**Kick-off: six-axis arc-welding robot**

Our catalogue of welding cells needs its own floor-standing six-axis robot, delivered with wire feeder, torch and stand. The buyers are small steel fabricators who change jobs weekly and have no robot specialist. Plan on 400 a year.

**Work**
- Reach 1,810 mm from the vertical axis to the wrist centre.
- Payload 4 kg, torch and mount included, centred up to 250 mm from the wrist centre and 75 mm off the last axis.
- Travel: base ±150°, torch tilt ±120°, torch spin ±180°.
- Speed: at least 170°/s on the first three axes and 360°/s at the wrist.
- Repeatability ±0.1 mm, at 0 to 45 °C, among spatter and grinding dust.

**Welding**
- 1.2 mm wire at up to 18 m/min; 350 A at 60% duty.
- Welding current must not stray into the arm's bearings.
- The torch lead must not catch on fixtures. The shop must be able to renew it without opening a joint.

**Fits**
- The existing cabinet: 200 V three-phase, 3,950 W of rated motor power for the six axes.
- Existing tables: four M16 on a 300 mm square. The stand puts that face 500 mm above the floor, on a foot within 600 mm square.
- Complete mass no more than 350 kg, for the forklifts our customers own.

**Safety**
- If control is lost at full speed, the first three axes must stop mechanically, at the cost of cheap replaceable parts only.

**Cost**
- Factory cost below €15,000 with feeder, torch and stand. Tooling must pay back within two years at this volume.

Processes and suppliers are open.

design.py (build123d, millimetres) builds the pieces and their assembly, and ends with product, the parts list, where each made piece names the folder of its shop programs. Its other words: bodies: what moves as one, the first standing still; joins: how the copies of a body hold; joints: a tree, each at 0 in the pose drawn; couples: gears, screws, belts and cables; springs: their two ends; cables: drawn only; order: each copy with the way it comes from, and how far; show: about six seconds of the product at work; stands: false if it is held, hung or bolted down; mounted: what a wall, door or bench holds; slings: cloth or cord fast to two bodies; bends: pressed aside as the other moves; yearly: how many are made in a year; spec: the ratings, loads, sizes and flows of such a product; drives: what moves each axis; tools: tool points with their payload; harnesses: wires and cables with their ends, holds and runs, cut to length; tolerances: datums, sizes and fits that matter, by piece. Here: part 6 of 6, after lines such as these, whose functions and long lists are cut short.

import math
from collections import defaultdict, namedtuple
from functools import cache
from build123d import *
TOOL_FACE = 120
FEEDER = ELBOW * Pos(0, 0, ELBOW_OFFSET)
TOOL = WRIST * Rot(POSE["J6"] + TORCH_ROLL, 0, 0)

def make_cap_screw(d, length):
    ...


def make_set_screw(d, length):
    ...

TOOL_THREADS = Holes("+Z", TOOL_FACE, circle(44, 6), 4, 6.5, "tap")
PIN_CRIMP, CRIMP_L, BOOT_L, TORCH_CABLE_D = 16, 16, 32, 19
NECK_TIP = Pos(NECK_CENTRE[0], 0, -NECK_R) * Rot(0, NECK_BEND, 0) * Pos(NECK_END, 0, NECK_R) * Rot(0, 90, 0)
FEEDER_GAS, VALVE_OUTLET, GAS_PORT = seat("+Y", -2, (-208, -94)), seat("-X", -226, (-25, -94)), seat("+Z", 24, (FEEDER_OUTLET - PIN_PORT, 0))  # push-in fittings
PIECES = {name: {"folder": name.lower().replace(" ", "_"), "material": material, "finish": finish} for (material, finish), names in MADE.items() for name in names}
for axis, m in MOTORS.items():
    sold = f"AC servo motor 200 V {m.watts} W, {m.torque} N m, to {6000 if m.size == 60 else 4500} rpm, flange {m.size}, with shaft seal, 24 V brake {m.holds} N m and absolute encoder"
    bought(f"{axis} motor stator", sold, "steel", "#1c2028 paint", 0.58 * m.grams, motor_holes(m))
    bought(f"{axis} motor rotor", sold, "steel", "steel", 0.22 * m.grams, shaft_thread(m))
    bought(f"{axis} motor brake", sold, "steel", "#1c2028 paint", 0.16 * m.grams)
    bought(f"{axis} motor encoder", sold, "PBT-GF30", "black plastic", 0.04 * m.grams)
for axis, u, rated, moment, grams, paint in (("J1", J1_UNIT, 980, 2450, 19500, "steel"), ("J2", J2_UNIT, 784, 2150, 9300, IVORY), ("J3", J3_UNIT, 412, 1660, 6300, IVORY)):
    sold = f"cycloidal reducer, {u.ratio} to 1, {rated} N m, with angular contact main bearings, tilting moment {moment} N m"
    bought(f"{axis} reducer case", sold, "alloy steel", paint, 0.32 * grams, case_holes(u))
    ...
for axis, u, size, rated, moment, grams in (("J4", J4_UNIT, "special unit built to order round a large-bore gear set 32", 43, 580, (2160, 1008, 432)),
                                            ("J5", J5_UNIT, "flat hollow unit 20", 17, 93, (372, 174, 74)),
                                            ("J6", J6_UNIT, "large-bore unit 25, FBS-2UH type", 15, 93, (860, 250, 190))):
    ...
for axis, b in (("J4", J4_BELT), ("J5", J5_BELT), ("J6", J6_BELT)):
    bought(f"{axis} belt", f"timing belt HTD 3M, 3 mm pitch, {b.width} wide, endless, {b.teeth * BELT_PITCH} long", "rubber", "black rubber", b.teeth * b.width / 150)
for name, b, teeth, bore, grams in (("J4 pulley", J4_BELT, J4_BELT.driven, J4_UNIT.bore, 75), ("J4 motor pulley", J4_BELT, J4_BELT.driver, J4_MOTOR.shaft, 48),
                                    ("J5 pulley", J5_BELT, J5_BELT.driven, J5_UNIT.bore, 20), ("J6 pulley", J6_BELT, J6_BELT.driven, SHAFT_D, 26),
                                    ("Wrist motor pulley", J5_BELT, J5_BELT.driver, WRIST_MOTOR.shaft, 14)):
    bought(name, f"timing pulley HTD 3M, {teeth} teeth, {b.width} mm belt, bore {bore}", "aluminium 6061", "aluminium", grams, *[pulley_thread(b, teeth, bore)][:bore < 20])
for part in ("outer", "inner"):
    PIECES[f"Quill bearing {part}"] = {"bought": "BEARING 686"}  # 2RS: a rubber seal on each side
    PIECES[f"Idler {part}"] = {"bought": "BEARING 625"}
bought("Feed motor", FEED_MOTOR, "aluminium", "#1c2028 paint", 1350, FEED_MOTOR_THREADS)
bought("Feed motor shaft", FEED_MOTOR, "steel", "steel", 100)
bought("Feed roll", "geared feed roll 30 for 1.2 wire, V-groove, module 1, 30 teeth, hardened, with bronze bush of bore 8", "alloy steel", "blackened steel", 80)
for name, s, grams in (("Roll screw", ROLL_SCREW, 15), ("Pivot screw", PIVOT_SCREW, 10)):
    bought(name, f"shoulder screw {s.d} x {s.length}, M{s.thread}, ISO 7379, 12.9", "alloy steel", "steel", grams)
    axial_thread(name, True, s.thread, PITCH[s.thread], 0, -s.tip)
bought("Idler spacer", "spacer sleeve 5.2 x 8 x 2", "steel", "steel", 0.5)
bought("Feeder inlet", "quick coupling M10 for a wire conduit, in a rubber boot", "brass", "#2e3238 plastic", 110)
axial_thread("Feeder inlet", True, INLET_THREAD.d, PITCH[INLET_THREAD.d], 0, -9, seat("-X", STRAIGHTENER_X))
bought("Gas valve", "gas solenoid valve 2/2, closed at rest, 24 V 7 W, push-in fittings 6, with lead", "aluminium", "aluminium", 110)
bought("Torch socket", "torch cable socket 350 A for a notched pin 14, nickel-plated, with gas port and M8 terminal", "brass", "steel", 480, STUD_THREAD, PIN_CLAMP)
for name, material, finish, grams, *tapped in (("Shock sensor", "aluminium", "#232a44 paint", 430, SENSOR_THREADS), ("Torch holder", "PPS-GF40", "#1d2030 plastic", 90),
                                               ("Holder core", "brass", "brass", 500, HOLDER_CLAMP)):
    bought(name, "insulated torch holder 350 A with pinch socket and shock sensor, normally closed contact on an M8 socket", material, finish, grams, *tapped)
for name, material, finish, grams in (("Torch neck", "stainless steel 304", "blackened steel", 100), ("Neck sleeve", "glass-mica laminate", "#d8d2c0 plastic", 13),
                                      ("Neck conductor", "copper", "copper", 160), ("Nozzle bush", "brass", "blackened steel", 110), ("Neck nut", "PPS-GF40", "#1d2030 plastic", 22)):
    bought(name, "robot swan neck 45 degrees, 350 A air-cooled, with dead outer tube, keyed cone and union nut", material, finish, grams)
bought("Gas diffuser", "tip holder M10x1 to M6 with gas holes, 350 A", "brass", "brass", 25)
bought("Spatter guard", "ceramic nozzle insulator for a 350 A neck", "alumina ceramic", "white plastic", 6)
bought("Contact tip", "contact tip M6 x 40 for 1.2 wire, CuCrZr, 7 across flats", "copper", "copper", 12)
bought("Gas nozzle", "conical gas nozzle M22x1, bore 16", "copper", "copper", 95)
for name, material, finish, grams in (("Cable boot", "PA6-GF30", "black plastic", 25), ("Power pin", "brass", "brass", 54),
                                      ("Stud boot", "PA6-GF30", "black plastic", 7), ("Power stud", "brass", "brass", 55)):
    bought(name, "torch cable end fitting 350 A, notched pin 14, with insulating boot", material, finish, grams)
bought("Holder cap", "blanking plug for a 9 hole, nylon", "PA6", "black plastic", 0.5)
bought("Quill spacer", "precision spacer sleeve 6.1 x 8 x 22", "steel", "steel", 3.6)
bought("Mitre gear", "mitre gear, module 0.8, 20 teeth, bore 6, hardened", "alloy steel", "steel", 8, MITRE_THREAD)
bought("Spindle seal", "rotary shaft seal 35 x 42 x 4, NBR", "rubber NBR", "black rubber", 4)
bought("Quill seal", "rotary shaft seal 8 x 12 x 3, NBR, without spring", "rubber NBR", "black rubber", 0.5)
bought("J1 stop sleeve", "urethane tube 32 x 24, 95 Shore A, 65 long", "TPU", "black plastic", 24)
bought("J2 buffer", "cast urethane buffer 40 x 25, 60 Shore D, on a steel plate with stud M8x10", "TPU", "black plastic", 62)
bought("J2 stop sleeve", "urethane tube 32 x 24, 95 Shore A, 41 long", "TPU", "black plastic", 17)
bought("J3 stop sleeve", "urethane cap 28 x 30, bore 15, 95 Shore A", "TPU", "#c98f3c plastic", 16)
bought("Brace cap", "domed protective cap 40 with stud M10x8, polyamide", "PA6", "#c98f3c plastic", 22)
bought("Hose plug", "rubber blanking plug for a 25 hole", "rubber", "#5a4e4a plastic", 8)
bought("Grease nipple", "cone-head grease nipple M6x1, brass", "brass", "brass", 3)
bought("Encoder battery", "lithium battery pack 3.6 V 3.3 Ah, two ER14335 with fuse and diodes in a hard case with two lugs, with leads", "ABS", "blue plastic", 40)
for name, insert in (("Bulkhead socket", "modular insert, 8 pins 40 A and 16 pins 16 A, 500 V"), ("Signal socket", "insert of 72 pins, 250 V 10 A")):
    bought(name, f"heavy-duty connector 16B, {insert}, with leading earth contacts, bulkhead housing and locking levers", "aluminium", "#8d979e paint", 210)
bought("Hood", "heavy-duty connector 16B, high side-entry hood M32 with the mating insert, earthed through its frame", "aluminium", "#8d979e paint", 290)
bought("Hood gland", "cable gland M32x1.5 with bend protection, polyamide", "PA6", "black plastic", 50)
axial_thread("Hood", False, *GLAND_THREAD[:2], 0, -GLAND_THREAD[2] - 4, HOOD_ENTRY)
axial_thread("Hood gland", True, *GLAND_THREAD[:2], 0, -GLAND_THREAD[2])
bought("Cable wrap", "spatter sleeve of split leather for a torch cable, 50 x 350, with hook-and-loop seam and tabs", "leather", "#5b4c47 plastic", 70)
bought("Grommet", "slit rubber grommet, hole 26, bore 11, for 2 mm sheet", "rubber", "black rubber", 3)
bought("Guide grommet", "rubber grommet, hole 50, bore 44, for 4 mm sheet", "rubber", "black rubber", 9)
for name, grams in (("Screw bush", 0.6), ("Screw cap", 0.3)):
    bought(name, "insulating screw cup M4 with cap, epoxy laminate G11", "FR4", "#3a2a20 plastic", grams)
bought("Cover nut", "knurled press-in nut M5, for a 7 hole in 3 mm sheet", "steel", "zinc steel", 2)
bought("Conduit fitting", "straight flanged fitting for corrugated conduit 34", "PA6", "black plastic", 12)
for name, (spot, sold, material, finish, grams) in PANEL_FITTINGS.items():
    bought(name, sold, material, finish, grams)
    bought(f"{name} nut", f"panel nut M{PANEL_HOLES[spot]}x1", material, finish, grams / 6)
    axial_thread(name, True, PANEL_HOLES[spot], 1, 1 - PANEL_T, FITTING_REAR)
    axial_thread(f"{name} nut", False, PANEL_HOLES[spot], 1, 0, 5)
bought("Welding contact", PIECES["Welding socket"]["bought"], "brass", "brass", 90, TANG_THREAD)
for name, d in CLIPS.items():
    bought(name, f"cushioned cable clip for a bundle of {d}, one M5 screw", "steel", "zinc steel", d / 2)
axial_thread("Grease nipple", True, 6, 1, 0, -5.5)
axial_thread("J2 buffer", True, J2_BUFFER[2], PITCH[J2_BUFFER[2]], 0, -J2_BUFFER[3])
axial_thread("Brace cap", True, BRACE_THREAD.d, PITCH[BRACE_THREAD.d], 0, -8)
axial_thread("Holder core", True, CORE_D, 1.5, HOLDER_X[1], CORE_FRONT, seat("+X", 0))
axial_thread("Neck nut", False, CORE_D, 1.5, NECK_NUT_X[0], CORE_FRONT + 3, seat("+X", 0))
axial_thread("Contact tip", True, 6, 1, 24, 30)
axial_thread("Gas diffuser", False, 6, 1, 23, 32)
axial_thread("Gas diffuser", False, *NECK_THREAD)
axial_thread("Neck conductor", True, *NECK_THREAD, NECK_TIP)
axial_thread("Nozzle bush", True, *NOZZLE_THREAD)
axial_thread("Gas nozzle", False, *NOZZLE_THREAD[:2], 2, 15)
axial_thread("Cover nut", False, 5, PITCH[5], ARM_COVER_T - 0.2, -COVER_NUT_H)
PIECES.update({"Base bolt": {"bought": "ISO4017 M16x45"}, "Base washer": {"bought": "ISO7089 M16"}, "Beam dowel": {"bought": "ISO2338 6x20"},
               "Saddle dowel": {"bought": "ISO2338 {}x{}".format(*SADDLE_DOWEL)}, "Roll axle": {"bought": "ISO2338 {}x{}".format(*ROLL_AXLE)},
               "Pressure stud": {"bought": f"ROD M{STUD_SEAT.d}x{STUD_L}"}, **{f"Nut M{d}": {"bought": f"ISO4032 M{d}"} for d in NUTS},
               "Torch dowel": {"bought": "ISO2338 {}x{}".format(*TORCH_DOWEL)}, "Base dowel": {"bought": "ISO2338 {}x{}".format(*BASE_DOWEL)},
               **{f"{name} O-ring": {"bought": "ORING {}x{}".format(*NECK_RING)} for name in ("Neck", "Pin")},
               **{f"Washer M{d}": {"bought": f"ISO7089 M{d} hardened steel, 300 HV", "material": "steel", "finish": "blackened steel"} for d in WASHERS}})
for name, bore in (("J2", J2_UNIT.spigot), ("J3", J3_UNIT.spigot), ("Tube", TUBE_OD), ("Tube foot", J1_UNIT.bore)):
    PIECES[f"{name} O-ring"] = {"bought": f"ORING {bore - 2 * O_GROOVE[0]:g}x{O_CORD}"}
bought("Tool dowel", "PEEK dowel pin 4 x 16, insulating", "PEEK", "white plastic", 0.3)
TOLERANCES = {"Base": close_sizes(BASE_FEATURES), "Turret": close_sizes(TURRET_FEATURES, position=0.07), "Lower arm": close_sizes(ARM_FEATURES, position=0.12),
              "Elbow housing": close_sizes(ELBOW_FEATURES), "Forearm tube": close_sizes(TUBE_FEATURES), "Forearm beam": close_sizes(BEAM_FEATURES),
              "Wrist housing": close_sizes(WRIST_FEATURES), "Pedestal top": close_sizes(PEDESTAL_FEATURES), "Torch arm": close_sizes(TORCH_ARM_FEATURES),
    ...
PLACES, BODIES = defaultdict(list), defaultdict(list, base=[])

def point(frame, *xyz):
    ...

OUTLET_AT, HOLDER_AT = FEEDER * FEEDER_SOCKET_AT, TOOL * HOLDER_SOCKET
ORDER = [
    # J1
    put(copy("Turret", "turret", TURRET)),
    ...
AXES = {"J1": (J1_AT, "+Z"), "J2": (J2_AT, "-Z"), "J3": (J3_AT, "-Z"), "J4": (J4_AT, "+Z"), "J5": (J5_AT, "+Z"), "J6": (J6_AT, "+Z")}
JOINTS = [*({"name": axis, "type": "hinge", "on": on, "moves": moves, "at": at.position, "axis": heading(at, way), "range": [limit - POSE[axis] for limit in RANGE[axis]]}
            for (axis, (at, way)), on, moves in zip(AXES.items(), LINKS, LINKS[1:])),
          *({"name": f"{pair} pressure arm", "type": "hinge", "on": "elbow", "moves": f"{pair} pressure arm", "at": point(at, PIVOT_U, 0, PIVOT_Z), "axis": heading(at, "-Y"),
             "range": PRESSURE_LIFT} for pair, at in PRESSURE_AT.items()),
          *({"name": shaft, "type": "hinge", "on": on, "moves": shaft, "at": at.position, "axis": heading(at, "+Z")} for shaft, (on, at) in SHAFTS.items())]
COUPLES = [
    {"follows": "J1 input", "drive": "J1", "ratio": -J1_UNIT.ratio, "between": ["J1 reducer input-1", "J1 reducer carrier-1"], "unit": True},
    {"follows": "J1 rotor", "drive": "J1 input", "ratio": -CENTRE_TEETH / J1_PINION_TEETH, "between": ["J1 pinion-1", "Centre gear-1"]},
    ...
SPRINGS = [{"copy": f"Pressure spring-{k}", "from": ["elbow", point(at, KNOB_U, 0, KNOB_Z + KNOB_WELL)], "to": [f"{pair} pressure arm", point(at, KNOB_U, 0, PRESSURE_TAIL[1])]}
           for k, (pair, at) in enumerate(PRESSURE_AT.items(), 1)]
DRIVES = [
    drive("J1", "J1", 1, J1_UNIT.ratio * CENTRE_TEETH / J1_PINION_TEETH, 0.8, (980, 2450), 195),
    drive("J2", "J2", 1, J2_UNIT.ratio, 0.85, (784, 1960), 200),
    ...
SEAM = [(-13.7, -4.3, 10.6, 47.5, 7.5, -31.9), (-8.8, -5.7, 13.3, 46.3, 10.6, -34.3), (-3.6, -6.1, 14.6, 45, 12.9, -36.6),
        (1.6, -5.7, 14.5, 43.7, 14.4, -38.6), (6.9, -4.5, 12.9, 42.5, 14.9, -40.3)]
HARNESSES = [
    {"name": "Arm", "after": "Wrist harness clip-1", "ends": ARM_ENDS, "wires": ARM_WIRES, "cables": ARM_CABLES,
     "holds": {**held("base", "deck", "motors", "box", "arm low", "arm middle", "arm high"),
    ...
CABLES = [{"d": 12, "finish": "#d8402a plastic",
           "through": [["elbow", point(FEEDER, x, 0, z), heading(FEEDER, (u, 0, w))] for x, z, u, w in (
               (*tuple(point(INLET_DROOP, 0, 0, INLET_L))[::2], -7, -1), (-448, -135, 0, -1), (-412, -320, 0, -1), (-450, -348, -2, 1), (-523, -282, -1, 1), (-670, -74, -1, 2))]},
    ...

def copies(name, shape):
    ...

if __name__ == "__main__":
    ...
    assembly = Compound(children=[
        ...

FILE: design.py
        *copies("Cap screw M5x30", make_cap_screw(5, 30)),  # Cap screw M5x30
        *copies("Cap screw M5x45", make_cap_screw(5, 45)),  # Cap screw M5x45
        *copies("Cap screw M6x12", make_cap_screw(6, 12)),  # Cap screw M6x12
        *copies("Cap screw M6x20", make_cap_screw(6, 20)),  # Cap screw M6x20
        *copies("Cap screw M6x25", make_cap_screw(6, 25)),  # Cap screw M6x25

        *copies("Cap screw M6x30", make_cap_screw(6, 30)),  # Cap screw M6x30
        *copies("Cap screw M6x50", make_cap_screw(6, 50)),  # Cap screw M6x50
        *copies("Cap screw M6x55", make_cap_screw(6, 55)),  # Cap screw M6x55
        *copies("Cap screw M6x60", make_cap_screw(6, 60)),  # Cap screw M6x60
        *copies("Cap screw M8x16", make_cap_screw(8, 16)),  # Cap screw M8x16
        *copies("Cap screw M8x25", make_cap_screw(8, 25)),  # Cap screw M8x25
        *copies("Cap screw M8x35", make_cap_screw(8, 35)),  # Cap screw M8x35
        *copies("Cap screw M10x20", make_cap_screw(10, 20)),  # Cap screw M10x20
        *copies("Cap screw M10x40", make_cap_screw(10, 40)),  # Cap screw M10x40
        *copies("Cap screw M10x90", make_cap_screw(10, 90)),  # Cap screw M10x90
        *copies("Set screw M3x3", make_set_screw(3, 3)),  # Set screw M3x3
        *copies("Set screw M3x6", make_set_screw(3, 6)),  # Set screw M3x6
        *copies("Set screw M4x6", make_set_screw(4, 6)),  # Set screw M4x6
        *copies("Set screw M5x6", make_set_screw(5, 6)),  # Set screw M5x6
    ])

product = {
    "name": "Six-axis hollow-arm welding robot",
    "yearly": 400,
    "pieces": PIECES,
    "bodies": BODIES,
    "joins": [
        ["Pedestal column-1", "Pedestal foot-1", "weld"], ["Pedestal top-1", "Pedestal column-1", "weld"],  # MAG fillets all round
        *([f"Cover nut-{k}", "Arm cover-1", "press"] for k in (1, 2)),
        ["Tool dowel-1", "Tool spindle-1", "press"],  # the dowels are also shut in between blind holes
        *([f"Beam dowel-{k}", "Forearm tube-1", "press"] for k in (1, 2)),
        *([f"Torch dowel-{k}", "Torch arm-1" if k < 3 else "Torch yoke-1", "press"] for k in (1, 2, 3, 4)),
        *([f"Saddle dowel-{k}", "Torch saddle-1", "press"] for k in (1, 2)),
        *([f"Roll axle-{k}", f"Pressure arm-{k}", "press"] for k in (1, 2)), ["Centre guide-1", "Feeder body-1", "press"],
        *([f"Screw cap-{k}", f"Screw bush-{k}", "press"] for k in range(1, len(TOOL_THREADS.spots) + 1)),
        ["Holder cap-1", "Torch holder-1", "press"], ["Hose plug-1", "Hose block-1", "press"],
        ["Nozzle bush-1", "Torch neck-1", "press"],  # by the neck's maker
        *([f"Base dowel-{k}", "Pedestal top-1", "press"] for k in (1, 2)),
        *([f"Quill bearing outer-{k}", "Quill-1", "press"] for k in (1, 2)),
        *([f"Quill bearing outer-{k}", "Pinion cartridge-1", "press"] for k in (3, 4)),
        ["J6 gear-1", "J6 wave generator-1", "press"], ["Collar liner-1", "Forearm beam-1", "press"],
        *(join for axis, k, casting in (("J1", 1, "Base-1"), ("J2", 1, "Turret-1"), ("J3", 1, "Elbow housing-1"), ("J3", 2, "Elbow housing-1"))  # retaining compound of medium strength
          for join in ([f"{axis} stop pin-{k}", casting, "glue"], [f"{axis} stop sleeve-{k}", f"{axis} stop pin-{k}", "press"])),
        ["Spindle seal-1", "Seal plate-1", "press"], ["Quill seal-1", "Quill-1", "press"],
        ["Power pin-1", "Torch socket-1", "clamp"], ["Power stud-1", "Holder core-1", "clamp"],
        ["Hood-1", "Bulkhead socket-1", "snap"], ["Hood-2", "Signal socket-1", "snap"],  # two levers swing past centre over the pins
    ],
    "joints": JOINTS,
    "couples": COUPLES,
    "drives": DRIVES,
    "springs": SPRINGS,
    "slings": [["Cable wrap-1", "forearm", "wrist"]],
    "bends": [["Cable wrap-1", "Wrist housing-1"]],  # near the ends of J5 the wrist presses the leather aside
    "tools": [{"on": "Tool spindle-1", "at": point(TOOL, TOOL_FACE, 0, 0), "payload_kg": 4}],
    "harnesses": HARNESSES,
    "cables": CABLES,
    "order": ORDER,
    "show": [
        {"move": {"J1": -60, "J2": -30, "J3": 10, "J4": 110, "J5": -55, "J6": -105}, "seconds": 1.5},
        {"move": {"J1": -14, "J2": -12, "J3": 8, "J4": 48, "J5": 10, "J6": -32}, "seconds": 1.2},
        {"move": dict(zip(AXES, SEAM[0])), "seconds": 0.6},
        *({"move": dict(zip(AXES, angles), feed=360 * k), "seconds": 0.8, "steady": True} for k, angles in enumerate(SEAM[1:], 1)),
        {"move": {"J1": 20, "J2": -20, "J3": -15, "J4": -20, "J5": 45, "J6": 105}, "seconds": 1.2},
        {"move": dict.fromkeys(AXES, 0), "seconds": 1.2},
    ],
    "spec": {"grams": 308000, "volts": 200, "watts": 3950, "celsius": [0, 45],
             "flows": [{"of": "shielding gas", "bar": 0.3, "in": point(FEEDER * GAS_PORT, 0, 0, -3), "out": point(OUTLET_AT, 0, 0, CRIMP_L - 4), "bore": 2},
                       {"of": "shielding gas", "bar": 0.1, "in": point(HOLDER_AT, 0, 0, CRIMP_L - 4), "out": point(TOOL * NECK_TIP, 5.5, 0, 62), "bore": 2}]},
    "tolerances": TOLERANCES,
    "stands": False,  # anchored by four M16, in a fenced cell
    "mounted": ["Pedestal foot-1"],
}
